An engine plant needs a hand-guided lifting arm, hung from overhead steel, for its crankcase bedplate line. One operator takes a bedplate from its nest, carries it over the line's fixtures, turns it upside down and sets it in another nest. The part is too heavy to lift all shift, and the floor must stay clear. About 60 arms a year are wanted.

The part is 410 mm long, 264 mm wide and 60 mm high. Each end face has two 12.2 mm holes, 26 mm deep, 224 mm apart at mid-height. Nests are raised, with 60 mm free beneath the part, and place it within 3 mm. All nests on one line stand at one height.

The hall is dry, at 5 to 40 °C. The station has dry air at 6 bar and 600 l/min, and no electric supply. Gripping must take both hands. No control may drop a hanging part, and neither arm nor part may fall if the air fails.

| Target or limit | Value |
|---|---|
| Payload | 30 kg |
| Working radius, all round, turning without end | 1,150 to 1,800 mm at every height |
| Height of part's axis above floor | 650 to 1,850 mm |
| Turning of part about the vertical | at least 280° |
| Turn-over | 180°, held at both ends |
| Lifting speed | at least 0.4 m/s |
| Hand force to raise or lower | at most 60 N |
| Parked, holds a push at the handles of | 30 N |
| Downward load on handles | 150 N |
| Mass of arm | at most 200 kg |
| Mounting face | 3,550 mm above floor; eight M16 on a 250 mm circle round a 140 mm hole |
| Moving parts | none above the mounting face, except within the 140 mm hole |
| Air inlet | G3/8, from above |

---

**Keeping everything under the steel**

The height limit decides the layout. A single-stage vertical slide needs its 1,200 mm of stroke and some 300 mm of guide above the tool; at the top of the lift only about 1,300 mm are left under the mounting face. A rope hoist stays below it, but can't hold a tool level while someone turns a part over in it. A plain swinging boom would tilt the tool by the whole lift angle. So I choose a parallelogram, which keeps its far end upright, followed by a level forearm on a vertical elbow and a column hanging from a vertical wrist.

The beam is 1,100 mm between pivots, the elbow lies 110 mm further out, and the forearm is 1,180 mm. Swinging from 30° below level to 48.5° above gives 1,100 × (0.500 + 0.749) = 1,374 mm of lift. The cradle's axis hangs 1,435 mm below the forearm, which puts it between 580 and 1,954 mm above the floor. At the top, the highest fittings on the forearm pass about 30 mm under the mounting face.

**One cylinder for the weight**

I estimate 61 kg of knuckle, forearm and tool beyond the beam's far pivot. With 30 kg of part that is 893 N, or 982 N m at the main pivot; the links bring it to about 1,070 N m. A counterweight can't follow the change between empty and loaded, and neither can a spring. An air cylinder can, by a change of pressure, and air is what the station has.

The cylinder stands behind the post and pushes down a 175 mm tail. The load needs about 6.2 kN. A 100 mm bore would want 7.9 bar, so it is 125 mm: 5.0 bar loaded, about 3.5 bar empty.

One pressure must balance the whole lift. With the rod eye on the beam's axis and the cylinder's pivot straight above it, the effective lever (cylinder's lever divided by the load's cosine) runs from 171 to 189 mm. That is 5% each way, or some 50 N at the tool. Dropping the eye 8 mm and setting the upper pivot 162 mm behind the post's axis narrows it to 172 to 179 mm: 2%, about 20 N. The travel uses 219 of the cylinder's 220 mm.

With the arm straight, the overhang beyond the knuckle is about 1.0 kN m. Over links 130 mm apart it makes 7.7 kN in each with the beam level, and 11.6 kN at the top of the lift, where the beam's bending is less. The beam is 45 × 45 × 5 mm tube in S355. Its weakest section is the hose hole 200 mm out: about 160 MPa, counting the tube alone. The forearm, 40 × 60 × 5 mm, sees about 100 MPa at its first hose slot. Hose holes in the beam are round because the beam twists when the elbow is bent.

**Turning freely without drifting**

The slew axis carries about 2.1 kN m of tilt. Two taper roller bearings of 60 mm bore, 163 mm apart, take 13 kN each. The elbow's 0.9 kN m on two bearings 72 mm apart is also about 13 kN, on 25 mm bores. A slotted nut sets each pair. The flange that carries the post lies on the spindle's head, so the arm doesn't hang by the weld between those two.

A free vertical axis drifts if it leans. A spring presses a laminate plug on the slew flange with about 280 N at 100 mm radius. At a friction of 0.35 that is 10 N m, enough for a lean of about 0.27° at full reach. Hence four levelling screws in the ceiling flange, for setting it plumb before shimming.

For parking there are air brakes. A 50 mm piston gives 1,178 N; two linings at 0.35 make 825 N. That holds 136 N m on the slew disc at 165 mm, and 58 N m at the elbow at 70 mm. The wrist's lever caliper holds 18 N m. At the far end of the pistol grips this leaves 46, 34 and 34 N.

**Holding the bedplate through a half turn**

Clamping the part by its sides would leave it hanging on friction. I take it by the end holes, on four locating pins whose tapered noses find a hole 4 mm aside. The cradle turns about the part's mid-height. A tapered pin shot into a notched wheel holds both positions without play. The jaw bars turn 20 mm clear of the yoke's base.

One leg is fixed and one slides. A 50 mm cylinder pulls with 990 N, 344 mm above the jaws. The couple of 341 N m puts 2.7 kN on each of two rail carriages 125 mm apart, rated 17.8 kN. The sliding leg is solid 30 × 40 mm bar: 46 MPa at its upper seam. A tube of the same outside with a 3 mm wall would have 81 MPa in a weld that every clamping bends.

The handle is a 25 × 3 mm tube. With 150 N on the grip bar, 355 mm out, it sees 52 MPa.

**Air that can't let go**

A piloted valve on the lift cylinder shuts the air in below 5.3 bar supply, before the loaded arm's 5.0 bar is reached. That gap rests on my estimated 61 kg; if the weighed arm needs more, the valve must be set higher. A fuse behind it shuts if the hose bursts. A check valve keeps the jaws closed. Closing needs a paddle under each hand. Release works only near the nests' height or below. It lets the arm sink slowly, and the jaws open only when the cylinder's pressure shows that the part rests.

Air enters by a rotary union and runs down the hollow spindle to a box on the post. Seven tubes go through beam and forearm, with loops at elbow and wrist.

**Making and assembling sixty a year**

That volume pays for welding jigs, not for dies or moulds. Structure is laser- or plasma-cut plate, sawn tube and turned bar, welded, then bored or faced where bearings and guides sit. The pistol grips are printed in nylon. Cylinders, valves, rail and bearings are bought.

Slew unit, control box, forearm and gripper are each built on the bench. The slew unit is hung and set plumb; then follow post, links, knuckle, lift cylinder, box and forearm. The gripper goes on last, with two cross bolts. For service, a shut-off valve takes a padlock and a pin parks the beam. A fitter could fall from a ladder at the control box, so the manual calls for a wheeled platform with guard rails. With its deck at 1.4 m, the box is 1.3 to 1.7 m above the fitter's feet.

**Against the brief**

- Payload 30 kg: met for a single lift, at 5.0 bar of 6 and 160 MPa in the beam, which yields at 355. Fatigue at hose holes and welds isn't shown; it must be worked out for the buyer's yearly lifts.
- Radius: met. The outer limit is 2,019 mm at the top of the lift, where it is least; the inner is 1,010 mm with the beam level, where it is greatest. Slewing has no end.
- Height: met, 580 to 1,954 mm.
- Turning about the vertical: met, 320°.
- Turn-over: met, 180°, indexed at both ends.
- Speed: to be tested. I aim at 0.48 m/s, which draws about 340 l/min of free air.
- Hand force: to be tested. Geometry takes 20 N; seal friction is unknown.
- Parked hold: to be tested, since it rests on the linings' friction. At 0.35 the worst axis holds 34 N.
- Handle load: met in the steel. At the grips' far end, 460 mm out, it puts 68 MPa in the handle tube; on top of the full payload it brings the forearm's slot to about 130 MPa and the beam's hole to about 190 MPa, all in S355 with its 355 MPa yield. The aluminium grip bar and saddle and the printed grips are still to be worked out.
- Mass: to be weighed. The pieces add up to 166 kg, under 200.
- Mounting, inlet and overhead room: met. Eight 17.5 mm holes lie on 250 mm round a 136 mm pilot; the G3/8 port faces up. Only the spindle's top, with its upper bearing, nut and half of the union, turns above the face, inside the hole; the arm passes about 30 mm under it.
- Nests: met. A loop of sensor tube hangs about 40 mm below the part, within the 60 mm. The pins find holes 4 mm aside, and the nests need 3.
- Hall at 5 to 40 °C: not shown; the bought air parts' ratings are to be checked. Nothing is electric.
- Two-hand gripping, no drop by any control, and loss of air: provided for; to be tested on every arm.

Some weak spots stay open, and the last must change before release. The brakes are put on by air, so they let go without it; they are for parking on plumb axes. The buyer must say whether a parked arm has to hold without air; that would take spring-applied brakes. The loaded balance suits one part weight at a time. With the part at 1,850 mm the grips are at about 2.0 m, which is high for the hands; I must also ask how often parts go there, since regular work would take lower handles. The control box hangs more than 2.7 m up, so all work on it takes the platform. The parking pin fits at one beam angle only, so an arm that loses its air elsewhere hangs on trapped air alone. Holding the beam there is a need that I still miss: a sling from the overhead steel must take its weight before anyone lets that air out. Where the sling hangs when the arm can stand at any slew angle, how it grips a sloping beam without sliding and what load it must carry are still to be worked out, and the model doesn't have it.

design.py (build123d, millimetres) builds the pieces and their assembly, and ends with product, the parts list, where each made piece names the folder of its shop programs. Its other words: bodies: what moves as one, the first standing still; joins: how the copies of a body hold; joints: a tree, each at 0 in the pose drawn; stops: copies that meet at the end of a range; loops: pins that close a linkage; followers: pushed along until they touch; cables: drawn only; order: each copy with the way it comes from, and how far; show: about six seconds of the product at work; stands: false if it is held, hung or bolted down; mounted: what a wall, door or bench holds; along: threaded on before the wire is fixed; yearly: how many are made in a year; spec: the ratings, loads, sizes and flows of such a product; drives: what moves each axis; tools: tool points with their payload. Part 1 of 5:

FILE: design.py
"""Overhead pneumatic balancing arm with a turn-over gripper for engine bedplates."""

import math
from collections import namedtuple
from functools import cache, partial

from build123d import *


# ---------------------------------------------------------------- axes and pose
SPACING = 130  # between the parallelogram's pivots
BEAM, TAIL = 1100, 175  # main pivot to knuckle, and to the rod eye
EYE_DROP = 8  # the rod eye under the beam's axis: with CYLINDER_PIVOT, one pressure balances the whole lift within 2% each way
ELBOW_X, FOREARM_Z = 110, 55  # elbow axis and forearm, from the knuckle's lower pivot
FOREARM = 1180
DROP = 1435  # forearm to the cradle's axis
HEADING, DROOP, ELBOW, WRIST = 58, 9, -88, 30
LIFT_DOWN, LIFT_UP = 30, 48.5  # from level: 1370 of lift
ELBOW_SWING, WRIST_SWING = 130, 160  # each way from straight
PAYLOAD = 30  # kg
SLIP = 0.05  # taken off a shaft that slides into a reamed hole
BALL_TIGHT, NEEDLE_TIGHT = 0.012, 0.025  # the grip of a ball bearing (N7) and of a drawn cup (N6)

# ---------------------------------------------------------------- slew unit (heights from the lower lift pivot)
Taper = namedtuple("Taper", "bore od width cone cup corner roller count angle lean apex slant cup_grip")
SLEW_BEARING = Taper(60, 95, 23, 23, 17.5, 1.5, 8.7, 24, 16, 14.4, -140.6, 156.3, 0.04)  # ISO 355 32012, cup in P7
SWIVEL_BEARING = Taper(25, 47, 15, 15, 11.5, 0.6, 5.2, 19, 15.996, 13.995, -65.17, 74.429, 0.035)  # ISO 355 32005, cup in P7
SLEW_JOURNAL, SWIVEL_JOURNAL = SLEW_BEARING.bore - 0.02, SWIVEL_BEARING.bore - 0.014  # g6: the cones slide on, and the nut sets them
WRIST_SEAT = SWIVEL_BEARING.bore + 0.015  # m6, under the wrist's lower cone only
HEAD_Z, HEAD_T, HEAD_R, HEAD_PCD, HEAD_TAIL = 800, 15, 105, 170, 220  # at the top of its lift the whole arm slews under the ceiling flange's face
SLEW_FLANGE_Z, SLEW_FLANGE_D, SLEW_FLANGE_T = HEAD_Z + HEAD_T, 230, 25
SLEW_FACE = SLEW_FLANGE_Z + SLEW_FLANGE_T
SPINDLE_HEAD_D, SPINDLE_NECK, HEAD_SUNK, HEAD_SEAT = 90, 75, 3, 12  # the flange lies on the spindle's head, so the arm doesn't hang by the welds
SPIGOT_D, SEAL_LAND, SEAL_T, SPINDLE_BORE, SPINDLE_TOP = 45, 70, 10, 24.5, 1075
SLEW_LOW, SLEW_HIGH = 867, 1030  # the spindle's shoulder, the housing's upper shoulder
SLEW_NUT_Z = SLEW_HIGH + SLEW_BEARING.width
HOUSING_D, HOUSING_BORE, HOUSING_Z, HOUSING_TOP, HOUSING_PCD = 120, 85, 852, 1050, 108  # the nut and the union's hexagon stand free above it
CEILING_W, CEILING_R, CEILING_T, CEILING_PCD, CEILING_Z = 275, 50, 18, 250, 1022  # eight M16 on PCD 250
CEILING_PLATE_T, CEILING_PILOT, LEVEL_PCD = 20, 136, 300  # the plate before it is faced; four screws set the axis plumb for shimming
RIB_T, RIB_W, RIB_H = 8, 60, 110
COVER_T, COVER_RING_D, COVER_RING_WALL, COVER_RING_L = 3, 100, 2, 37
UNION_AF, UNION_THREAD, UNION_STUD, UNION_PORT = 36, 26, 16, 16.66  # M26 x 1.5 into the spindle, G3/8 at both ends
SLEW_DISC_D, SLEW_PAD_R, RISER_W, RISER_T = 350, 165, 40, 15
DRAG_R, DRAG_LUG_Z, DRAG_LUG_T = 100, 856, 8
DRAG_FLANGE, DRAG_FLANGE_T, DRAG_BOLTS = 50, 6, 34
BARREL_D, BARREL_L, BARREL_BORE, PLUG_L = 25, 88, 14, 40
DRAG_SPRING = dict(wire=2.5, outer=13, active_coils=12, free_length=60, fitted_length=50, ends="closed")

# ---------------------------------------------------------------- post and lift cylinder
POST_X, POST_Y, POST_WALL, POST_R, POST_FOOT = 60, 120, 6, 9, -28
NOTCH_W, BACK_NOTCH, FRONT_NOTCH, NOTCH_R = 68, 75, 215, 6
AIR_HOLE_Z, AIR_HOLE_D = 630, 25
Iso = namedtuple("Iso", "bore stroke side length cap screws thread collar nose rod shoulder stud pitch stud_length flats port")
LIFT = Iso(125, 220, 136, 380, 50, 110, 12, 60, 46, 32, 65, 27, 2, 54, 27, 20.96)  # ISO 15552, ports G1/2
CYLINDER_PIVOT = (-162, 656)
REAR_EYE, REAR_EYE_T, REAR_EYE_W = 50, 20, 70  # ISO 15552 swivel flange MP4
EYE_LENGTH, EYE_THREAD, EYE_W, EYE_R = 80, 54, 44, 24
CLEVIS_PIN_D, CLEVIS_HEAD_D, CLEVIS_HEAD_L, CLEVIS_PLAY = 25, 30, 12, 0.5
STANDOFF, STANDOFF_WALL, STANDOFF_L, STANDOFF_ZS = 40, 3, 118, (242, 545)
FOOT_T, FOOT_L, FOOT_BOLTS = 6, 100, 76
LOCK_AT, LOCK_BOLTS = (6, 46), (24, 48)  # the parking pin, and its block's screws above it
LOCK_PIN_D, LOCK_HEAD_D, LOCK_HEAD_L, LOCK_TRAVEL = 16, 22, 6, 98  # pushed home, it passes both cheeks and both walls
LOCK_EAR = tuple(Vector(LOCK_AT).rotate(Axis.Z, DROOP))[:2]  # the tail cheeks' hole for it
LOCK_BLOCK_W, LOCK_BLOCK_T, LOCK_BUSH_D, LOCK_BUSH_L, LOCK_SEAT, LOCK_SCREW_Z = 32, 15, 26, 70, 22, 45
LOCK_PIN_L = POST_Y + LOCK_BUSH_L
LOCK_SLOT_W, LOCK_SLOT_DEPTH = 6, 2  # the thumb screw's tip runs in it and keeps the pin captive
LOCK_SLOT_Z = LOCK_SCREW_Z + POST_Y - LOCK_TRAVEL + (LOCK_SLOT_W - 5) / 2
LOCK_BLOCK_Y = (-16, 60)
LOCK_STOP_Y = LOCK_BLOCK_Y[1] + 4.25  # the head of a screw is the block's stop
SWITCH_Y, SWITCH_PLATE_T, SWITCH_BOLTS, SWITCH_BOLT_Z = -47, 3, (56, 76), 120
SWITCH_PIVOT, SWITCH_LEVER, SWITCH_PORTS = (70, 98), 100, (61, 71)
TRIP_X, TRIP_TOP, TRIP_BAR = (80, 190), -13, 8  # on the upper link, under the valve's roller through the whole lift

# ---------------------------------------------------------------- control box
BOX_W, BOX_H, BOX_D, BOX_T, BOX_BEND_R, BOX_Z = 320, 400, 151, 1.5, 1.5, 410
BOX_PLATE_T, FRAME_T, FRAME_W, DOOR_T, DOOR_MARGIN = 5, 4, 24, 1.5, 12
DOOR_SCREWS = [(x, y) for x in (-142, 142) for y in (0, 160)]
HOOK_XS, HOOK_T = (-100, 100), 3  # wedges that draw the door's lower edge to the frame
BOX_BOLTS = [(x, y) for x in (-128, 128) for y in (-168, 168)]
DRIVER_WAYS, DRIVER_WAY_D = [(0, y) for z in STANDOFF_ZS for s in (-1, 1) if abs(y := z - BOX_Z + s * FOOT_BOLTS / 2) < BOX_H / 2], 14  # to the standoffs' screws
FLOOR_Z, LIFT_PORT_X, GLAND_X, EXHAUST_X = 74, -62, 8, 74  # in the box's floor
INLET_AT, PILOT_AT, PILOT_D = (70, -140), (110, -125), 24  # in the box's back
GLAND_D, BULKHEAD_D = 32, 20
EXHAUST_R, EXHAUST_BEND, EXHAUST_END = 36, 55, 36
FILTER_AT, BOOSTER_AT, MANIFOLD_AT = (90, 122), (-62, -60), (20, 30)
REGULATORS_AT = [(-100, 122), (-32, 122)]  # empty and loaded balance
VALVES_AT = [(-105, 30), (-54, 30), (25, -60), (105, -50), (-45, -140), (-108, -135), (32, 72)]  # selector, interlock, clamp, stop, lock-up, lowering, shuttle
FILTER_SPAN, BOOSTER_SPAN, MANIFOLD_SPAN, REGULATOR_SPAN, VALVE_SPAN = 35, 34, 41, 26, 18  # from a unit's middle to its two screws
UNITS = [(FILTER_AT, FILTER_SPAN), (BOOSTER_AT, BOOSTER_SPAN), (MANIFOLD_AT, MANIFOLD_SPAN), *[(p, REGULATOR_SPAN) for p in REGULATORS_AT], *[(p, VALVE_SPAN) for p in VALVES_AT]]
UNIT_BOLTS = [(x + s * span, y) for (x, y), span in UNITS for s in (-1, 1)]

# ---------------------------------------------------------------- parallelogram
LINK, LINK_WALL, LINK_R = 45, 5, 7
TAIL_TUBE, TAIL_MITRE = 120, 35
CHEEK_T, CHEEK_R, CHEEK_L, CHEEK_TIP = 8, 30, 250, 12
BOSS_D, BOSS_L = 36, 92
PIN_D, NEEDLE_D, NEEDLE_L, NEEDLE_SUNK = 20, 26, 20, 0.8  # HK2020
SPACER_D, SPACER_WALL, SPACER_L = 25, 2, BOSS_L - 2 * (NEEDLE_L + NEEDLE_SUNK) - 0.2
THRUST_D, THRUST_PLAY = 36, 0.5
PIN_L = POST_Y + 1  # the end washers bear on the pin, and leave the fork unsprung
HOSE_HOLE_D, BEAM_HOLES = 24, (200, 995)  # round, as the beam is twisted when the elbow is bent; the conduit covers them

# ---------------------------------------------------------------- knuckle, elbow and its brake
BAR_W, BAR_T = 40, 12
ARM_W, ARM_H, ARM_WALL, ARM_R = 40, 60, 5, 7
KNUCKLE_T, LOWER_PLATE_Z, UPPER_PLATE_Z = 12, -17, 93
CROSS_BAR_T, CROSS_BAR_H, BLANK_AT = 10, 34, (30, 84)
WEB_W, WEB_T = 108, 10  # closes the knuckle between its plates
NECK_W, NECK_X, NOSE_R = 52, 58, 62
SWIVEL_D, SWIVEL_BORE = 60, 40  # elbow hub and wrist housing
SHIELD_T, SHIELD_PROUD, SHIELD_HUB = 5, 3, 32
ELBOW_PLAY, PIN_FLATS, PIN_HEAD_L = 1, 27, 10  # the pin's shoulder passes the upper plate, so the nut alone sets the bearings
HUB_Z, HUB_TOP = LOWER_PLATE_Z + KNUCKLE_T + SHIELD_PROUD, UPPER_PLATE_Z - ELBOW_PLAY - SHIELD_PROUD
ELBOW_DISC_D, ELBOW_DISC_T, ELBOW_DISC_BOLTS = 160, 2, [(-38, -11), (-38, 11)]  # thin, so that it gives toward the fixed pad
ELBOW_DISC_Z = UPPER_PLATE_Z + KNUCKLE_T
STOP_R, BUFFER_D, BUFFER_H, DOG_T, DOG_L = 50, 32, 20, 12, 75
STOP_SLEEVE_D, STOP_FLANGE_D, STOP_FLANGE_T = 16, 24, 2
STOP_ANGLE = 180 - ELBOW_SWING - math.degrees(math.asin((DOG_T + BUFFER_D) / 2 / STOP_R))
STOPS_AT = [(ELBOW_X + STOP_R * math.cos(math.radians(STOP_ANGLE)), s * STOP_R * math.sin(math.radians(STOP_ANGLE))) for s in (-1, 1)]
PAD_D, PAD_T, PAD_LIFT = 19, 3, 0.5
CALIPER_W, CALIPER_NOSE_R, CALIPER_JAW, CALIPER_THROAT, CALIPER_BACK = 38, 30, 55, 96, 118
SHIM_T = 1  # chosen at assembly, to bring the fixed pad to the disc
CALIPER_BASE = ARM_H / 2 + SHIM_T
CALIPER_LOW = ELBOW_DISC_Z - FOREARM_Z - PAD_T
CALIPER_JOINT, CALIPER_TOP, CALIPER_PORT_Z, CALIPER_SEAT, CALIPER_BOLTS = 56, 76, 69, 69.5, [(107, -10), (107, 10)]
RECESS_D, RECESS_H, RECESS_DEPTH = 18, 12, 2.5  # in the caliper's side; it stays clear of the seal's way
PISTON_X, PISTON_D, PISTON_L, PISTON_ROOF, PISTON_GROOVE_Z = 70, 50, 12.5, 70, 7
PISTON_Z = ELBOW_DISC_Z - FOREARM_Z + ELBOW_DISC_T + PAD_T

# ---------------------------------------------------------------- forearm, wrist and its brake
HOSE_SLOT_L, HOSE_SLOT_W = 56, 24
ARM_SLOTS, CLIPS_X, CLIP_REACH, TEE_X = (150, 975), (300, 500, 828), 11, 668
TRAY_X, TRAY_L, TRAY_W, TRAY_H, TRAY_T, TRAY_R = 662, 240, 34, 22, 3, 3
TRAY_BOLTS = (-108, 108)  # the tray comes down with its valves, to reach their sockets
FLOW_XS, FLOW_BOLTS, FLOW_PORT, FLOW_PORT_PITCH, FLOW_HOLE_D = (614, 708), (16, 46), 31, 11, 20
GUSSET_T, GUSSET_L, GUSSET_H, GUSSET_CLIP = 8, 125, 92, 14
WRIST_LOW, WRIST_TOP = -128, 68
WRIST_SHOULDER = WRIST_LOW - SHIELD_PROUD
WRIST_NUT_Z = WRIST_TOP + SHIELD_PROUD
WRIST_DISC_Z, WRIST_DISC_D, WRIST_DISC_T, DISC_SEAT_D, DISC_FLATS = 84, 120, 6, 20, 16
STUB_D, STUB_END, CROSS_BOLT_ZS, CROSS_HOLE_D = 32 - SLIP, -255, (-175, -226), 10.5
SADDLE_WASHER_D, SADDLE_WASHER_T = 22, 2
DIMPLE_D, DIMPLE_DEPTH, SET_SCREW_IN = 8.2, 3.1, 3.5  # a set screw's tip seats in a dimple
COLLAR_D, COLLAR_H, FINGER_W, FINGER_T, FINGER_L = 65, 18, 15, 8, 88
COLUMN_TOP = WRIST_SHOULDER - COLLAR_H
LEVER_PIVOT = (FOREARM - 92, WRIST_DISC_Z + WRIST_DISC_T / 2)
LEVER_W, LEVER_T, LEVER_GAP, LEVER_TAIL, LEVER_NOSE, LEVER_EAR = 20, 8, 12, 60, 54, 9
LEVER_PAD_X, LEVER_PUSH_X, FORK_T = 42, -48, 4
PLUNGER_D, BRAKE_CYLINDER_D = 32, 38
LEVER_JAW, PLUNGER_STROKE = WRIST_DISC_T / 2 + PAD_T, 4

# ---------------------------------------------------------------- column and yoke (heights from the forearm)
COLUMN_D, COLUMN_WALL, COLUMN_FOOT = 40, 4, -1038
COLUMN_SEAM, SOCKET_BORE, SOCKET_SPIGOT = STUB_END - 25, 28, 20  # a bored socket heads the tube; their weld is dressed flush
COLUMN_FLANGE_X, COLUMN_FLANGE_T, COLUMN_BOLTS = 66, 8, (46, 56)
YOKE_W, SIDE_T, ROOF_T, BASE_T = 82, 6, 10, 10
ROOF_Z, BASE_Z = COLUMN_FOOT - COLUMN_FLANGE_T - ROOF_T, -1184  # the roof's underside, the base's top
SEAT_DEPTH, SEAT_R = 2, 18  # the guide's seats are milled after welding, each with a datum shoulder on its +y side
CARRIAGE_SEAT, RAIL_SEAT = (142, -26, 22), (-143, -40, 10)  # the closed end, and from y to y
HOUSE_X, YOKE_X, YOKE_TOP = (-75, 80), (-84, 312), -1140
CLAMP = Iso(50, 80, 65, 186, 33, 46.5, 8, 40, 27, 20, 37, 16, 1.5, 32, 17, 13.16)  # ISO 15552, ports G1/4
CLAMP_Z, CLAMP_REAR, CLAMP_PLATE_T, CLAMP_SPARE = -1091, 215, 12, 10
CLAMP_FACE = CLAMP_REAR - CLAMP.length
EXTENSION_L, FUSE_L = 30, 30  # the first lifts the check valve's hexagon clear of the roof
CLEVIS_L, LUG_T, LUG_R = 96, 15, 26  # DIN 71752 G16 x 64
LUG_X = CLAMP_FACE - CLAMP.shoulder - CLAMP_SPARE - 8 - CLEVIS_L
GUARD_L, GUARD_W, GUARD_H, GUARD_LIP, GUARD_T = 90, 60, 52, 32, 2
RAIL_X, RAIL_L, RAIL_H, CARRIAGE_XS = 39, 328, 30, (-40, 85)  # ISO 12090 size 20
RAIL_BOLTS = [RAIL_X + 60 * k - 150 for k in range(6)]
CARRIAGE_BOLTS = [(x + i, j) for x in CARRIAGE_XS for i in (-18, 18) for j in (-16, 16)]
SLIDE_W, SLIDE_H, SLIDE_X = 40, 30, (-360, RAIL_X + RAIL_L / 2)
RAIL_Z = BASE_Z - SEAT_DEPTH + RAIL_H
SLIDE_Z = RAIL_Z - SEAT_DEPTH
PUSH_SCREWS = [(-52, -1170), (-28, -1170)]
LEFT_FACE, RIGHT_FACE = -330, 268  # the legs' inner faces
LEFT_LEG, RIGHT_LEG, LEG_WALL, LEG_R = (30, 40), (40, 50), 3, 4.5
FOOT_X, FOOT_UNDER, FOOT_BORE, FOOT_RELIEF = 65, 25, 18, 29
Foot = namedtuple("Foot", "width over span")  # span: over its two bearings
INDEX_FOOT, DRAG_FOOT = Foot(60, 55, 40), Foot(50, 45, FOOT_X)
STUB_BEARING = (17, 35, 10)  # 6003
STUB_PLAY = 0.5  # end play: neither the end screw nor the index wheel clamps the bearings
INDEX_X, INDEX_D, INDEX_BOLTS, DRAG_X = 47, 10, 18, 30  # from the foot's inner face
INDEX_STROKE = 8  # of the cylinder's 10, so that its spring seats the pin's taper
INDEX_ROD_Z = INDEX_FOOT.over - 4.5 - INDEX_STROKE
WHEEL_D, WHEEL_T, WHEEL_HUB, WHEEL_DOWEL = 56, 12, 26, 6
INDEX_TIP_Z, INDEX_TIP_D, INDEX_TAPER, NOTCH_FLOOR = 22, 8.5, 6, 18.5  # the pin wedges in the wheel's notches without play

# ---------------------------------------------------------------- cradle
JAW_GAP, JAW_T, JAW_H, JAW_L = 39, 20, 40, 440
STUB_FLANGE_D, STUB_FLANGE_T, STUB_PILOT, STUB_NECK, STUB_BOLTS = 56, 12, 20, 22, (34, 24)  # no steel hangs lower than the part
STUB_JOURNAL = STUB_BEARING[0] - 0.012  # g6
TURN_STOPS, TURN_STOP_D, TURN_STOP_IN, TURN_OVERRUN = [(-22, 28), (22, 28)], 10, 16, 1  # a stop lies a degree past each index position
LEFT_JAW, RIGHT_JAW = LEFT_FACE + JAW_GAP + JAW_T, RIGHT_FACE - JAW_GAP - JAW_T  # the jaws' inner faces
ROD_Y, ROD_D, ROD_L, SLEEVE_D, SLEEVE_L = 205, 16, 448, 25, 135
JAW_PAD_Y, JAW_PAD_W, JAW_PAD_L, JAW_PAD_BOLTS = 112, 45, 35, 28
LOCATOR_D, LOCATOR_SHANK, LOCATOR_IN, LOCATOR_OUT, LOCATOR_NOSE, LOCATOR_TIP = 12, 10, 18, 24, 12, 4  # the nose finds a hole that lies 4 aside
LOCATOR_GRIP = 0.025
SENSOR_Y, SENSOR_PORT_Z, TWIN, LOOP_DROP = 62, 11, 9, 45  # the sensor's loop of tube hangs lower than the part, which is picked from a raised nest
BEDPLATE_L = RIGHT_JAW - LEFT_JAW - 2 * JAW_PAD_L
BEDPLATE_X, MAINS_PITCH = (LEFT_JAW + RIGHT_JAW) / 2, 94

# ---------------------------------------------------------------- handles
HANDLE_ROOT, HANDLE_SLOPE, HANDLE_L, HANDLE_D, HANDLE_WALL = (7, -1104), 16, 495, 25, 3
HANDLE_FLANGE, HANDLE_FLANGE_T, HANDLE_BOLTS = 64, 6, 44
SADDLE_AT, SADDLE_DROP, SADDLE_FOOT, SADDLE_W, SADDLE_T, SADDLE_BOLTS, CAP_T = 385, 54, 28, 56, 32, 42, 20
GRIP_BAR_D, GRIP_BAR_X, GRIP_X, GRIP_TILT = 22, (-234, 200), 180, 35
LEFT_HEAD_W, RIGHT_HEAD_W, PADDLE_XS = 108, 40, (-40.5, -13.5, 13.5, 40.5)
PADDLE_W, PADDLE_T, PADDLE_Z, PADDLE_ROOT, PADDLE_SCREW, LONG_PADDLE, SHORT_PADDLE = 22, 0.8, 64, (35, 55), 45, 62, 42
HEAD_TOP, BUTTON_Y, BUTTON_D, STRIP_T, GALLERY_AT = 52, 5, 12, 2, (14, 27)
COLLAR_SEAT, KEEPER_T, LEFT_KEEPER_BOLTS, RIGHT_KEEPER_BOLTS = (16, 2), 2, (-27, 27), (-13.5, 13.5)  # a plate holds the valves' collars down
THUMB_GUARD_T, THUMB_GUARD_BOLTS = 2, [(-20, 45), (26, 45)]
LEFT_HEAD_BOLTS, RIGHT_HEAD_BOLTS = (-35, 35), (-9, 9)
GRIP_ROWS = [(-25, 34, 40, 29), (-50, 29, 32, 22), (-75, 31, 34, 11), (-100, 36, 38, -1), (-117, 35, 36, -9), (-128, 27, 28, -14), (-134, 10, 10, -16)]  # y, width, height, z
SELECTOR_X, SELECTOR_SIZE, SELECTOR_Z, SELECTOR_CLAMP = 70, (60, 55, 75), 26, (20, 32, 44)

# ---------------------------------------------------------------- holes and turned outlines
LOW, HIGH = (Align.CENTER, Align.CENTER, Align.MIN), (Align.CENTER, Align.CENTER, Align.MAX)
X, Y, Z, NX, NY, NZ = (1, 0, 0), (0, 1, 0), (0, 0, 1), (-1, 0, 0), (0, -1, 0), (0, 0, -1)
COARSE = {3: 0.5, 4: 0.7, 5: 0.8, 6: 1, 8: 1.25, 10: 1.5, 12: 1.75, 16: 2}
CLEAR = {3: 3.4, 4: 4.5, 5: 5.5, 6: 6.6, 8: 9, 10: 11, 12: 13.5, 16: 17.5}
POINT = 0.3  # a drill's point, in diameters
Bore = namedtuple("Bore", "kind at along d depth blind pitch")
Turned = namedtuple("Turned", "outer inner grooves thread", defaults=((), (), None))  # grooves: (d, z, width); thread: (d, pitch, from, to)


def drilled(at, along, d, depth, blind=False):
    return Bore("drill", at, along, d, depth, blind, 0)


def reamed(at, along, d, depth, blind=False):
    return Bore("ream", at, along, d, depth, blind, 0)


def tapped(at, along, d, depth, blind=False, pitch=None):
    return Bore("tap", at, along, d, depth, blind, pitch or COARSE[d])


def pilot(hole):
    """Diameter and full depth of the drill that makes or prepares a hole."""
    if hole.kind == "tap":
        return round(hole.d - hole.pitch + 0.01, 1), hole.depth + 3 * hole.pitch * hole.blind
    if hole.kind == "ream":
        return round(2 * hole.d) / 2 - (0.2 if hole.d <= 13 else 0.5), hole.depth + 0.5 * hole.blind
    return hole.d, hole.depth


def grid(dx, dy):
    return [(i * dx / 2, j * dy / 2) for i in (-1, 1) for j in (-1, 1)]


def ring_of(pcd, count, start=0):
    return [(pcd / 2 * math.cos(a), pcd / 2 * math.sin(a)) for a in (math.radians(start + 360 * k / count) for k in range(count))]


def steps(start, *runs, lead=0.5, inside=False):
    """A turned outline (r, z) from runs of (diameter, end), with a lead-in on every outside corner."""
    points, way = [], -1 if inside else 1
    for k, (d, end) in enumerate(runs):
        r = d / 2
        before, after = (way * (r - runs[i][0] / 2) if 0 <= i < len(runs) else math.inf for i in (k - 1, k + 1))
        first, last = min(lead, before / 2), min(lead, after / 2)
        points += [(r - way * first, start), (r, start + first)] if first > 0 else [(r, start)]
        points += [(r, end - last), (r - way * last, end)] if last > 0 else [(r, end)]
        start = end
    return points


def plain(d, start, end):
    """A face that stays as the bar or the drill leaves it."""
    return [(d / 2, start), (d / 2, end)]


def seats(start, end, bearing, bore, low, high):
    """A housing's bore: a bearing seat from each end to its shoulder."""
    return steps(start, (bearing.od - bearing.cup_grip, low), (bore, high), (bearing.od - bearing.cup_grip, end), lead=1, inside=True)


def clevis_pin(fork):
    """A headed pin through a fork of this outside width, with its DIN 471 groove."""
    return Turned(steps(-CLEVIS_HEAD_L, (CLEVIS_HEAD_D, 0), (CLEVIS_PIN_D - SLIP, fork + CLEVIS_PLAY + 5), lead=1), (), [(23.9, fork + CLEVIS_PLAY, 1.3)])


def slew_flange(underside):
    """The flange's outline, down to its finished face or to the stock that is faced off after welding."""
    (d, end), (bore, top) = (SPINDLE_HEAD_D + 0.5, HEAD_SEAT), (SPINDLE_NECK + 0.1, SLEW_FLANGE_T)
    outer, inner = steps(0, (SLEW_FLANGE_D, top), lead=1), steps(0, (d, end), (bore, top), lead=1, inside=True)
    return Turned([(outer[0][0] + underside, underside), *outer[1:]], [(inner[0][0] - underside, underside), *inner[1:]])


def index_radius(z):
    """Of the index pin's taper, so far from the cradle's axis."""
    return INDEX_TIP_D / 2 + (z - INDEX_TIP_Z) * math.tan(math.radians(INDEX_TAPER))


def from_rim(r, angle):
    """The place and the way of a hole into a bar along x, so many degrees from its +z toward its +y."""
    y, z = math.sin(math.radians(angle)), math.cos(math.radians(angle))
    return (r * y, r * z), (0, -y, -z)


SWIVEL_SEAT = SHIELD_T - SHIELD_PROUD + SWIVEL_BEARING.width
FORK_W, REAR_FORK_W = LINK + 2 * CHEEK_T, REAR_EYE_W + 1 + 2 * CHEEK_T
ELBOW_SHOULDER, ELBOW_DISC_TOP = HUB_TOP + SHIELD_PROUD, ELBOW_DISC_Z + ELBOW_DISC_T
PIN_FLATS_Z = ELBOW_DISC_TOP + 1
RELIEF_W = 2  # the run-out of a ground journal
WHEEL_MIDDLE = JAW_GAP + INDEX_X + STUB_PLAY
STUB_L, WHEEL_Z, LOCATOR_END = JAW_GAP + FOOT_X + STUB_PLAY, WHEEL_MIDDLE - WHEEL_T / 2, JAW_PAD_L + LOCATOR_OUT
INDEX_PIN_D = INDEX_D - 0.03
INDEX_TAPER_END = INDEX_TIP_Z + (INDEX_PIN_D - INDEX_TIP_D) / 2 / math.tan(math.radians(INDEX_TAPER))
POST_WASHER_T, KNUCKLE_WASHER_T = ((POST_Y - BOSS_L) / 2 - wall - THRUST_PLAY for wall in (POST_WALL, BAR_T))
TURNED = {
    "Slew housing": Turned(steps(HOUSING_Z, (HOUSING_D, HOUSING_TOP), lead=1), seats(HOUSING_Z, HOUSING_TOP, SLEW_BEARING, HOUSING_BORE, SLEW_LOW + SLEW_BEARING.width, SLEW_HIGH)),
    "Slew spindle": Turned(steps(SLEW_FLANGE_Z - 6, (SPIGOT_D, SLEW_FLANGE_Z + HEAD_SUNK), (SPINDLE_HEAD_D, SLEW_FLANGE_Z + HEAD_SEAT), (SPINDLE_NECK, SLEW_FACE + 9), (SEAL_LAND, SLEW_LOW), (SLEW_JOURNAL, SLEW_NUT_Z - 3),
                                 (SLEW_BEARING.bore, SPINDLE_TOP), lead=1), plain(SPINDLE_BORE, SLEW_FLANGE_Z - 6, SPINDLE_TOP),
                           [(57, SLEW_NUT_Z - 5, 4), (59.4, SLEW_LOW, RELIEF_W), (69.4, SLEW_FACE + 9, RELIEF_W)], (SLEW_BEARING.bore, 2, SPINDLE_TOP, SLEW_NUT_Z - 1)),
    "Slew flange": slew_flange(0),
    "Drag barrel": Turned(steps(0, (BARREL_D, BARREL_L), lead=1), plain(BARREL_BORE, 0, BARREL_L)),
    "Drag plug": Turned(steps(0, (BARREL_BORE - 0.2, PLUG_L))),
    "Pivot boss": Turned(steps(-BOSS_L / 2, (BOSS_D, BOSS_L / 2)), steps(-BOSS_L / 2, (NEEDLE_D - NEEDLE_TIGHT, BOSS_L / 2), lead=0.8, inside=True)),
    "Pivot pin": Turned(steps(-PIN_L / 2, (PIN_D, PIN_L / 2), lead=1)),
    "Post washer": Turned(steps(0, (THRUST_D, POST_WASHER_T), lead=0.3), steps(0, (PIN_D + 0.5, POST_WASHER_T), lead=0.3, inside=True)),
    "Clevis pin": clevis_pin(FORK_W),
    "Rear pin": clevis_pin(REAR_FORK_W),
    "Lock bush": Turned(steps(0, (LOCK_SEAT + 0.06, LOCK_BLOCK_T), (LOCK_BUSH_D, LOCK_BUSH_L)), steps(0, (LOCK_PIN_D + 0.5, LOCK_BUSH_L), lead=0.5, inside=True)),
    "Lock pin": Turned(steps(0, (LOCK_PIN_D, LOCK_PIN_L), (LOCK_HEAD_D, LOCK_PIN_L + LOCK_HEAD_L), lead=1.5)),
    "Stop sleeve": Turned(steps(0, (STOP_SLEEVE_D, BUFFER_H), (STOP_FLANGE_D, BUFFER_H + STOP_FLANGE_T), lead=0.3), plain(10.5, 0, BUFFER_H + STOP_FLANGE_T)),
    "Elbow hub": Turned(steps(HUB_Z, (SWIVEL_D, HUB_TOP)), seats(HUB_Z, HUB_TOP, SWIVEL_BEARING, SWIVEL_BORE, HUB_Z + SWIVEL_SEAT, HUB_TOP - SWIVEL_SEAT)),
    "Wrist housing": Turned(steps(WRIST_LOW, (SWIVEL_D, WRIST_TOP)), seats(WRIST_LOW, WRIST_TOP, SWIVEL_BEARING, SWIVEL_BORE, WRIST_LOW + SWIVEL_SEAT, WRIST_TOP - SWIVEL_SEAT)),
    "Shield ring": Turned(steps(0, (SHIELD_HUB, 1), (SWIVEL_BEARING.od - 0.5, SHIELD_T - 1), (40, SHIELD_T), lead=0.3), steps(0, (SWIVEL_BEARING.bore + 0.1, SHIELD_T), lead=0.6, inside=True)),
    "Elbow pin": Turned(steps(LOWER_PLATE_Z - 14, (SWIVEL_BEARING.bore, LOWER_PLATE_Z + 2), (SWIVEL_JOURNAL, ELBOW_SHOULDER), (SHIELD_HUB - SLIP, PIN_FLATS_Z + PIN_HEAD_L), lead=1), (),
                        [(22.6, LOWER_PLATE_Z + 1, 3.15), (24.4, ELBOW_SHOULDER - RELIEF_W, RELIEF_W)], (SWIVEL_BEARING.bore, 1.5, LOWER_PLATE_Z - 14, LOWER_PLATE_Z + 1)),
    "Brake piston": Turned(steps(0, (PISTON_D - 0.1, PISTON_L), (8, PISTON_ROOF - PISTON_Z - PAD_LIFT)), (), [(PISTON_D - 3.4, PISTON_GROOVE_Z, 2.65)]),
    "Wrist spindle": Turned(steps(STUB_END, (STUB_D, WRIST_SHOULDER), (WRIST_SEAT, WRIST_LOW + SWIVEL_SEAT + 1), (SWIVEL_JOURNAL, WRIST_NUT_Z - 2), (SWIVEL_BEARING.bore, WRIST_DISC_Z),
                                  (DISC_SEAT_D - 0.1, WRIST_DISC_Z + WRIST_DISC_T - 0.5), lead=1), (),
                            [(22.6, WRIST_NUT_Z - 4, 3.15), (24.4, WRIST_LOW + SWIVEL_SEAT, RELIEF_W), (24.4, WRIST_SHOULDER, RELIEF_W)], (SWIVEL_BEARING.bore, 1.5, WRIST_DISC_Z, WRIST_NUT_Z - 0.85)),
    "Stop collar": Turned(steps(0, (COLLAR_D, COLLAR_H)), steps(0, (STUB_D + 0.2, COLLAR_H), inside=True)),
    "Column socket": Turned(steps(COLUMN_SEAM - SOCKET_SPIGOT, (COLUMN_D - 2 * COLUMN_WALL - 0.4, COLUMN_SEAM), (COLUMN_D, COLUMN_TOP)),
                            [*plain(SOCKET_BORE, COLUMN_SEAM - SOCKET_SPIGOT, STUB_END - 4), *plain(STUB_D + SLIP, STUB_END - 2, COLUMN_TOP - 1), ((STUB_D + SLIP) / 2 + 1, COLUMN_TOP)]),
    "Stub shaft": Turned(steps(-6, (STUB_PILOT - SLIP, STUB_FLANGE_T), (STUB_NECK, JAW_GAP), (STUB_JOURNAL, STUB_L)), (), [(16.6, JAW_GAP, 1.1)]),
    "Index pin": Turned([(INDEX_TIP_D / 2 - 0.6, INDEX_TIP_Z), (index_radius(INDEX_TIP_Z + 0.6), INDEX_TIP_Z + 0.6), (INDEX_PIN_D / 2, INDEX_TAPER_END),
                         *steps(INDEX_TAPER_END, (INDEX_PIN_D, INDEX_ROD_Z), (4, INDEX_ROD_Z + 8))[2:]], (), [(2.9, INDEX_ROD_Z, 1.6)], (4, 0.7, INDEX_ROD_Z + 8, INDEX_ROD_Z + 1.6)),
    "Index wheel": Turned(steps(JAW_GAP + INDEX_FOOT.span + STUB_PLAY, (STUB_NECK, WHEEL_Z), (WHEEL_D, WHEEL_Z + WHEEL_T), (WHEEL_HUB, STUB_L))),
    "Locating pin": Turned([*steps(-LOCATOR_IN, (LOCATOR_SHANK + LOCATOR_GRIP, 0))[:2], ((LOCATOR_SHANK + LOCATOR_GRIP) / 2, 0), *plain(LOCATOR_D - SLIP, 0, LOCATOR_END - LOCATOR_NOSE), (LOCATOR_TIP / 2, LOCATOR_END)],
                           (), [(9.6, -1.1, 1.1)]),
    "Guide sleeve": Turned(steps(0, (SLEEVE_D, SLEEVE_L))),
    "Guide rod": Turned(steps(0, (ROD_D, ROD_L), lead=1)),
}

ROOF_BOLTS = grid(*COLUMN_BOLTS)
(SELECTOR_RIM, SELECTOR_WAY), (DIMPLE_RIM, DIMPLE_WAY) = (from_rim(GRIP_BAR_D / 2, angle) for angle in (GRIP_TILT, 180 + GRIP_TILT - HANDLE_SLOPE))
HOLES = {
    "Slew housing": [*[tapped((x, y, HOUSING_TOP), NZ, 5, 13, True) for x, y in ring_of(HOUSING_PCD, 3)], *[tapped((x, y, HOUSING_Z), Z, 5, 10, True) for x, y in ring_of(HOUSING_PCD, 6)]],
    "Slew spindle": [tapped((0, 0, SPINDLE_TOP), NZ, UNION_THREAD, UNION_STUD + 2, pitch=1.5)],
    "Slew flange": [tapped((x, y, SLEW_FLANGE_T), NZ, 12, SLEW_FLANGE_T) for x, y in ring_of(HEAD_PCD, 6)],
    "Head plate": [*[drilled((x, y, HEAD_T), NZ, CLEAR[12], HEAD_T) for x, y in ring_of(HEAD_PCD, 6)], *[tapped((PISTON_X - SLEW_PAD_R - x, y, HEAD_T), NZ, 6, HEAD_T) for x, y in CALIPER_BOLTS]],
    "Caliper riser": [drilled((x, y, RISER_T), NZ, CLEAR[6], RISER_T) for x, y in CALIPER_BOLTS],
    "Ceiling flange": [*[drilled((x, y, CEILING_T), NZ, CLEAR[16], CEILING_T) for x, y in ring_of(CEILING_PCD, 8, 22.5)], *[tapped((x, y, CEILING_T), NZ, 12, CEILING_T) for x, y in ring_of(LEVEL_PCD, 4, 45)]],
    "Drag lug": [tapped((DRAG_R + x, y, DRAG_LUG_T), NZ, 6, DRAG_LUG_T) for x, y in grid(DRAG_BOLTS, DRAG_BOLTS)],
    "Drag barrel": [tapped((0, 0, BARREL_L), NZ, 16, 32)],
    "Post": [*[reamed((0, -POST_Y / 2, z), Y, PIN_D + 0.03, POST_Y) for z in (0, SPACING)],
             drilled((LOCK_AT[0], -POST_Y / 2, LOCK_AT[1]), Y, LOCK_PIN_D + 0.5, POST_Y),
             *[tapped((LOCK_AT[0], -POST_Y / 2, LOCK_AT[1] + z), Y, 5, POST_WALL) for z in (*LOCK_BOLTS, LOCK_STOP_Y)],
             *[tapped((0, -POST_Y / 2, z + s * FOOT_BOLTS / 2), Y, 6, POST_WALL) for z in STANDOFF_ZS for s in (-1, 1)],
             drilled((POST_X / 2, 0, AIR_HOLE_Z), NX, AIR_HOLE_D, POST_WALL)],
    "Cylinder lug": [reamed((*CYLINDER_PIVOT, CHEEK_T), NZ, CLEVIS_PIN_D, CHEEK_T)],
    "Tail cheek": [reamed((-TAIL, -EYE_DROP, CHEEK_T), NZ, CLEVIS_PIN_D, CHEEK_T)],
    "Box plate": [tapped((x, y, BOX_PLATE_T), NZ, 5, BOX_PLATE_T) for x, y in UNIT_BOLTS + BOX_BOLTS],
    "Box frame": [tapped((x, y, FRAME_T), NZ, 4, FRAME_T) for x, y in DOOR_SCREWS],
    "Lock block": [reamed((0, 0, LOCK_BLOCK_T), NZ, LOCK_SEAT, LOCK_BLOCK_T), *[drilled((0, y, LOCK_BLOCK_T), NZ, CLEAR[5], LOCK_BLOCK_T) for y in LOCK_BOLTS],
                   tapped((-LOCK_BLOCK_W / 2, 0, LOCK_BLOCK_T / 2), X, 5, (LOCK_BLOCK_W - LOCK_SEAT) / 2 + 1)],
    "Lock bush": [tapped((LOCK_BUSH_D / 2, 0, LOCK_SCREW_Z), NX, 5, 6)],
    "Pivot pin": [tapped((0, 0, s * PIN_L / 2), (0, 0, -s), 8, 18, True) for s in (-1, 1)],
    "Side bar": [reamed((0, z, BAR_T), NZ, PIN_D + 0.03, BAR_T) for z in (0, SPACING)],
    "Cross bar": [tapped((*BLANK_AT, CROSS_BAR_T), NZ, 8, CROSS_BAR_T)],
    "Upper plate": [tapped((ELBOW_X + x, y, KNUCKLE_T), NZ, 6, KNUCKLE_T) for x, y in ELBOW_DISC_BOLTS],
    "Lower plate": [reamed((ELBOW_X, 0, KNUCKLE_T), NZ, SWIVEL_BEARING.bore + 0.03, KNUCKLE_T), *[tapped((x, y, KNUCKLE_T), NZ, 10, KNUCKLE_T) for x, y in STOPS_AT]],
    "Forearm": [*[tapped((x, y, ARM_H / 2), NZ, 6, ARM_WALL) for x, y in CALIPER_BOLTS], *[tapped((x, CLIP_REACH / 2, ARM_H / 2), NZ, 4, ARM_WALL) for x in CLIPS_X],
                tapped((TEE_X, -CLIP_REACH / 2, ARM_H / 2), NZ, 12, ARM_WALL, pitch=1), *[drilled((x + FLOW_PORT, 0, -ARM_H / 2), Z, FLOW_HOLE_D, ARM_WALL) for x in FLOW_XS],
                *[tapped((TRAY_X + x, 0, -ARM_H / 2), Z, 5, ARM_WALL) for x in TRAY_BOLTS]],
    "Valve tray": [*[tapped((x - TRAY_X + b, 0, 0), Z, 3, TRAY_T) for x in FLOW_XS for b in FLOW_BOLTS], *[drilled((x - TRAY_X + FLOW_PORT, 0, 0), Z, FLOW_HOLE_D, TRAY_T) for x in FLOW_XS],
                   *[drilled((x, 0, 0), Z, CLEAR[5], TRAY_T) for x in TRAY_BOLTS]],
    "Caliper": [drilled((CALIPER_BACK, 0, CALIPER_PORT_Z), NX, 4.2, CALIPER_BACK - PISTON_X - PISTON_D / 2 + 2, True), tapped((CALIPER_BACK, 0, CALIPER_PORT_Z), NX, 5, 7),
                *[drilled((x, y, CALIPER_TOP), NZ, CLEAR[6], CALIPER_TOP - CALIPER_JOINT) for x, y in CALIPER_BOLTS]],
    "Caliper anvil": [drilled((x, y, CALIPER_JOINT), NZ, CLEAR[6], CALIPER_JOINT - CALIPER_BASE) for x, y in CALIPER_BOLTS],
    "Brake lever": [reamed((0, LEVER_W / 2, 0), NY, 8, LEVER_W / 2), tapped((LEVER_PUSH_X, 0, LEVER_GAP + LEVER_T), NZ, 10, LEVER_T)],
    "Brake fork": [reamed((*LEVER_PIVOT, FORK_T), NZ, 8, FORK_T)],
    "Wrist spindle": [tapped((0, 0, WRIST_DISC_Z + WRIST_DISC_T - 0.5), NZ, 8, 16, True), drilled((-STUB_D / 2, 0, CROSS_BOLT_ZS[0]), X, CROSS_HOLE_D, STUB_D), drilled((0, -STUB_D / 2, CROSS_BOLT_ZS[1]), Y, CROSS_HOLE_D, STUB_D),
                      *[drilled((0, s * STUB_D / 2, COLUMN_TOP + COLLAR_H / 2), (0, -s, 0), DIMPLE_D, DIMPLE_DEPTH, True) for s in (-1, 1)]],
    "Stop collar": [tapped((0, s * COLLAR_D / 2, COLLAR_H / 2), (0, -s, 0), 8, (COLLAR_D - STUB_D) / 2 + 1) for s in (-1, 1)],
    "Column socket": [drilled((-COLUMN_D / 2, 0, CROSS_BOLT_ZS[0]), X, CROSS_HOLE_D, COLUMN_D), drilled((0, -COLUMN_D / 2, CROSS_BOLT_ZS[1]), Y, CROSS_HOLE_D, COLUMN_D)],
    "Yoke roof": [tapped((x, y, ROOF_T), NZ, 8, ROOF_T) for x, y in ROOF_BOLTS],
    "Yoke side": [*[tapped((HANDLE_ROOT[0] + x, HANDLE_ROOT[1] + z, SIDE_T), NZ, 6, SIDE_T) for x, z in grid(HANDLE_BOLTS, HANDLE_BOLTS)], *[tapped((x, z, SIDE_T), NZ, 6, SIDE_T) for x, z in PUSH_SCREWS]],
    "Yoke base": [drilled((x, y, BASE_T - SEAT_DEPTH), NZ, CLEAR[5], BASE_T - SEAT_DEPTH) for x, y in CARRIAGE_BOLTS],
    "Clamp plate": [drilled((y, CLAMP_Z + z, CLAMP_PLATE_T), NZ, CLEAR[8], CLAMP_PLATE_T) for y, z in grid(CLAMP.screws, CLAMP.screws)],
    "Slide bar": [tapped((x, 0, SEAT_DEPTH), Z, 5, 13, True) for x in RAIL_BOLTS],
    "Slide lug": [reamed((0, CLAMP_Z - SLIDE_Z - SLIDE_H, LUG_T), NZ, CLAMP.stud, LUG_T)],
    "Left foot": [reamed((INDEX_X, 0, INDEX_FOOT.over), NZ, INDEX_D, INDEX_FOOT.over - WHEEL_D / 2), *[reamed((0, y, z), X, TURN_STOP_D - 0.03, TURN_STOP_IN + 1, True) for y, z in TURN_STOPS],
                  *[tapped((INDEX_X + x, y, INDEX_FOOT.over), NZ, 3, 8, True) for x, y in grid(INDEX_BOLTS, INDEX_BOLTS)]],
    "Right foot": [drilled((DRAG_X, -DRAG_FOOT.width / 2, 0), Y, BARREL_BORE, DRAG_FOOT.width / 2 - 4), *[tapped((DRAG_X + x, -DRAG_FOOT.width / 2, z), Y, 6, 12, True) for x, z in grid(DRAG_BOLTS, DRAG_BOLTS)]],
    "Stub shaft": [tapped((0, 0, STUB_L), NZ, 6, 9, True), reamed((STUB_BEARING[0] / 2, 0, WHEEL_MIDDLE), NX, WHEEL_DOWEL - 0.03, STUB_BEARING[0])],
    "Index wheel": [reamed((0, 0, STUB_L), NZ, STUB_BEARING[0], FOOT_X - INDEX_FOOT.span + 1, True), reamed((WHEEL_D / 2, 0, WHEEL_MIDDLE), NX, WHEEL_DOWEL - 0.03, WHEEL_D)],
    "Stub flange": [reamed((0, 0, STUB_FLANGE_T), NZ, STUB_PILOT, STUB_FLANGE_T), *[tapped((x, y, STUB_FLANGE_T), NZ, 6, STUB_FLANGE_T) for x, y in grid(*STUB_BOLTS)]],
    "Jaw bar": [reamed((0, 0, JAW_T), NZ, STUB_PILOT, JAW_T), tapped((SENSOR_Y, 0, JAW_T), NZ, 10, JAW_T), *[drilled((x, y, JAW_T), NZ, CLEAR[6], JAW_T) for x, y in grid(*STUB_BOLTS)],
                *[drilled((s * JAW_PAD_Y + k * JAW_PAD_BOLTS / 2, 0, JAW_T), NZ, CLEAR[6], JAW_T) for s in (-1, 1) for k in (-1, 1)], *[drilled((s * ROD_Y, 0, JAW_T), NZ, CLEAR[8], JAW_T) for s in (-1, 1)],
                *[reamed((s * JAW_PAD_Y, 0, JAW_T), NZ, LOCATOR_SHANK, JAW_T) for s in (-1, 1)]],
    "Jaw pad": [reamed((0, 0, JAW_PAD_L), NZ, LOCATOR_D, JAW_PAD_L), *[tapped((s * JAW_PAD_BOLTS / 2, 0, 0), Z, 6, 18, True) for s in (-1, 1)]],
    "Guide sleeve": [tapped((0, 0, 0), Z, 8, 20), drilled((0, 0, SLEEVE_L), NZ, 17.5, SLEEVE_L - 20, True), reamed((0, 0, SLEEVE_L), NZ, ROD_D + 2, 21)],
    "Guide rod": [tapped((0, 0, 0), Z, 8, 18, True)],
    "Handle saddle": [reamed((-SADDLE_W / 2, -SADDLE_DROP, 0), X, GRIP_BAR_D + 0.5, SADDLE_W), tapped((0, -SADDLE_DROP - SADDLE_FOOT, 0), Y, 8, SADDLE_FOOT - 9), *[tapped((s * SADDLE_BOLTS / 2, -1, 0), NY, 6, 15, True) for s in (-1, 1)]],
    "Saddle cap": [drilled((s * SADDLE_BOLTS / 2, 9, 0), NY, CLEAR[6], 8) for s in (-1, 1)],
    "Grip bar": [*[tapped((x, 0, -GRIP_BAR_D / 2), Z, 5, 11, True) for x in [-GRIP_X + b for b in LEFT_HEAD_BOLTS] + [GRIP_X + b for b in RIGHT_HEAD_BOLTS]],
                 drilled((SELECTOR_X, *SELECTOR_RIM), SELECTOR_WAY, CLEAR[6], GRIP_BAR_D), drilled((0, *DIMPLE_RIM), DIMPLE_WAY, DIMPLE_D, DIMPLE_DEPTH, True)],
    "Selector clamp": [drilled((-SELECTOR_CLAMP[0] / 2, 0, 0), X, GRIP_BAR_D + 0.5, SELECTOR_CLAMP[0]), drilled((0, 0, SELECTOR_Z), NZ, CLEAR[6], SELECTOR_CLAMP[2])],
}


def cut_holes(holes):
    """Drills the holes into the part that is being built; threads stand at their major diameter."""
    for hole in holes:
        with Locations(Plane(hole.at, z_dir=hole.along)):
            Cylinder(hole.d / 2, hole.depth, align=LOW, mode=Mode.SUBTRACT)
            if hole.blind:
                d, depth = pilot(hole)
                Cylinder(d / 2, depth, align=LOW, mode=Mode.SUBTRACT)
                with Locations((0, 0, depth)):
                    Cone(d / 2, 0, POINT * d, align=LOW, mode=Mode.SUBTRACT)


def outline(*corners, plane=Plane.XY):
    """A sketch through corners (x, y) or (x, y, radius)."""
    with BuildSketch(plane) as sketch:
        area = sum(a[0] * b[1] - b[0] * a[1] for a, b in zip(corners, corners[1:] + corners[:1]))
        Polygon(*[c[:2] for c in corners][::1 if area > 0 else -1], align=None)
        for x, y, radius in (c for c in corners if len(c) > 2):
            fillet(sketch.vertices().sort_by_distance((x, y, 0))[0], radius)
    return sketch.sketch


def mirrored(*corners):
    """The corners of an outline's upper half, followed by those of its lower half."""
    return (*corners, *[(c[0], -c[1], *c[2:]) for c in reversed(corners) if c[1]])


def box_section(w, h, wall, r, plane=Plane.XY):
    with BuildSketch(plane) as sketch:
        RectangleRounded(w, h, r)
        RectangleRounded(w - 2 * wall, h - 2 * wall, r - wall, mode=Mode.SUBTRACT)
    return sketch.sketch


def cut_circles(d, places):
    with Locations(*places):
        Circle(d / 2, mode=Mode.SUBTRACT)


def turned(name):
    """A piece of revolution about z, with its grooves and holes."""
    shape = TURNED[name]
    inner = shape.inner or [(0, shape.outer[0][1]), (0, shape.outer[-1][1])]
    with BuildPart() as piece:
        revolve(outline(*shape.outer, *inner[::-1], plane=Plane.XZ), Axis.Z)
        for d, z, width in shape.grooves:
            revolve(outline((d / 2, z), (d, z), (d, z + width), (d / 2, z + width), plane=Plane.XZ), Axis.Z, mode=Mode.SUBTRACT)
        cut_holes(HOLES.get(name, []))
    return piece.part


# ================================================================ slew unit
def make_slew_housing():
    return turned("Slew housing")


def make_slew_spindle():
    return turned("Slew spindle")


def make_ceiling_flange():
    with BuildPart() as flange:
        with BuildSketch():
            RectangleRounded(CEILING_W, CEILING_W, CEILING_R)
        extrude(amount=CEILING_T)
        Cylinder(CEILING_PILOT / 2, CEILING_PLATE_T, align=LOW)
        Cylinder(HOUSING_D / 2 + 0.2, CEILING_PLATE_T, align=LOW, mode=Mode.SUBTRACT)
        cut_holes(HOLES["Ceiling flange"])
    return flange.part


def make_housing_rib():
    with BuildPart() as rib:
        extrude(outline((0, -10), (10, 0), (RIB_W, 0), (RIB_W, -10), (10, -RIB_H), (0, -RIB_H)), RIB_T)
    return rib.part


def make_top_cover():
    with BuildPart() as cover:
        with BuildSketch():
            Circle(HOUSING_D / 2 - 1)
            RegularPolygon(UNION_AF / 2 + 0.2, 6, major_radius=False, mode=Mode.SUBTRACT)  # keeps the union from turning
            with PolarLocations(HOUSING_PCD / 2 + 2, 3):
                SlotOverall(4 + CLEAR[5], CLEAR[5], mode=Mode.SUBTRACT)
        extrude(amount=COVER_T)
    return cover.part


def make_cover_ring():
    with BuildPart() as ring:
        with BuildSketch():
            Circle(COVER_RING_D / 2)
            Circle(COVER_RING_D / 2 - COVER_RING_WALL, mode=Mode.SUBTRACT)
        extrude(amount=COVER_RING_L)
    return ring.part


def make_slew_flange():
    return turned("Slew flange")


def make_slew_disc():
    with BuildPart() as disc:
        with BuildSketch():
            Circle(SLEW_DISC_D / 2)
            cut_circles(SLEW_BEARING.od + 1, [(0, 0)])
            cut_circles(CLEAR[5], ring_of(HOUSING_PCD, 6))
            cut_circles(BARREL_BORE + 2, [(DRAG_R, 0)])
        extrude(amount=ELBOW_DISC_T)
    return disc.part

def make_caliper_riser():
    with BuildPart() as riser:
        with Locations(((CALIPER_JAW + CALIPER_BACK) / 2, 0)):
            Box(CALIPER_BACK - CALIPER_JAW, RISER_W, RISER_T, align=LOW)
        cut_holes(HOLES["Caliper riser"])
    return riser.part


def make_drag_lug():
    with BuildPart() as lug:
        with BuildSketch():
            add(outline(*mirrored((HOUSING_D / 4, 30), (DRAG_R + 30, 30, 8))))
            Circle(HOUSING_D / 2, mode=Mode.SUBTRACT)
            cut_circles(BARREL_BORE + 0.5, [(DRAG_R, 0)])
        extrude(amount=DRAG_LUG_T)
        cut_holes(HOLES["Drag lug"])
    return lug.part


# ================================================================ drag brake, on the slew and on the cradle
def make_drag_flange():
    with BuildPart() as flange:
        with BuildSketch():
            RectangleRounded(DRAG_FLANGE, DRAG_FLANGE, 4)
            cut_circles(BARREL_BORE + 0.5, [(0, 0)])
            cut_circles(CLEAR[6], grid(DRAG_BOLTS, DRAG_BOLTS))
        extrude(amount=DRAG_FLANGE_T)
    return flange.part


def make_drag_barrel():
    return turned("Drag barrel")


def make_drag_plug():
    return turned("Drag plug")


def make_drag_spring():
    with BuildPart() as spring:
        with BuildSketch():
            Circle(DRAG_SPRING["outer"] / 2)
            Circle(DRAG_SPRING["outer"] / 2 - DRAG_SPRING["wire"], mode=Mode.SUBTRACT)
        extrude(amount=DRAG_SPRING["fitted_length"])
    return spring.part


# ================================================================ post
def post_notch(top):
    """The corners (y, z) of the opening for the links."""
    return [(-NOTCH_W / 2, POST_FOOT - 10), (-NOTCH_W / 2, top, NOTCH_R), (NOTCH_W / 2, top, NOTCH_R), (NOTCH_W / 2, POST_FOOT - 10)]


def make_post():
    with BuildPart() as post:
        extrude(box_section(POST_X, POST_Y, POST_WALL, POST_R, Plane.XY.offset(POST_FOOT)), HEAD_Z - POST_FOOT)
        extrude(outline(*post_notch(FRONT_NOTCH), plane=Plane.YZ), POST_X, mode=Mode.SUBTRACT)
        extrude(outline(*post_notch(BACK_NOTCH), plane=Plane.YZ), -POST_X, mode=Mode.SUBTRACT)
        cut_holes(HOLES["Post"])
    return post.part


def make_head_plate():
    with BuildPart() as plate:
        with BuildSketch():
            Circle(HEAD_R)
            add(outline(*mirrored((0, 75), (-HEAD_TAIL, REAR_FORK_W / 2 + 10, 10))))
            cut_circles(SPIGOT_D + 0.2, [(0, 0)])
        extrude(amount=HEAD_T)
        cut_holes(HOLES["Head plate"])
    return plate.part


def make_cylinder_lug():
    x, z = CYLINDER_PIVOT
    with BuildPart() as lug:
        extrude(outline((-POST_X / 2, HEAD_Z - 10), (-POST_X / 2 - 10, HEAD_Z), (x - 26, HEAD_Z), (x - 26, z - 22, 21), (x + 90, z - 22, 20), (-POST_X / 2, z - 80)), CHEEK_T)
        cut_holes(HOLES["Cylinder lug"])
    return lug.part


def make_clevis_pin():
    return turned("Clevis pin")


def make_rear_pin():
    return turned("Rear pin")


def make_lock_block():
    with BuildPart() as block:
        with Locations((0, sum(LOCK_BLOCK_Y) / 2)):
            Box(LOCK_BLOCK_W, LOCK_BLOCK_Y[1] - LOCK_BLOCK_Y[0], LOCK_BLOCK_T, align=LOW)
        cut_holes(HOLES["Lock block"])
    return block.part


def make_lock_bush():
    return turned("Lock bush")


def make_lock_pin():
    with BuildPart() as pin:
        add(turned("Lock pin"))
        with BuildSketch(Plane.YZ.offset(LOCK_PIN_D / 2)):
            with Locations((0, LOCK_SLOT_Z + LOCK_TRAVEL / 2)):
                SlotCenterToCenter(LOCK_TRAVEL, LOCK_SLOT_W, rotation=90)
        extrude(amount=-LOCK_SLOT_DEPTH, mode=Mode.SUBTRACT)
    return pin.part
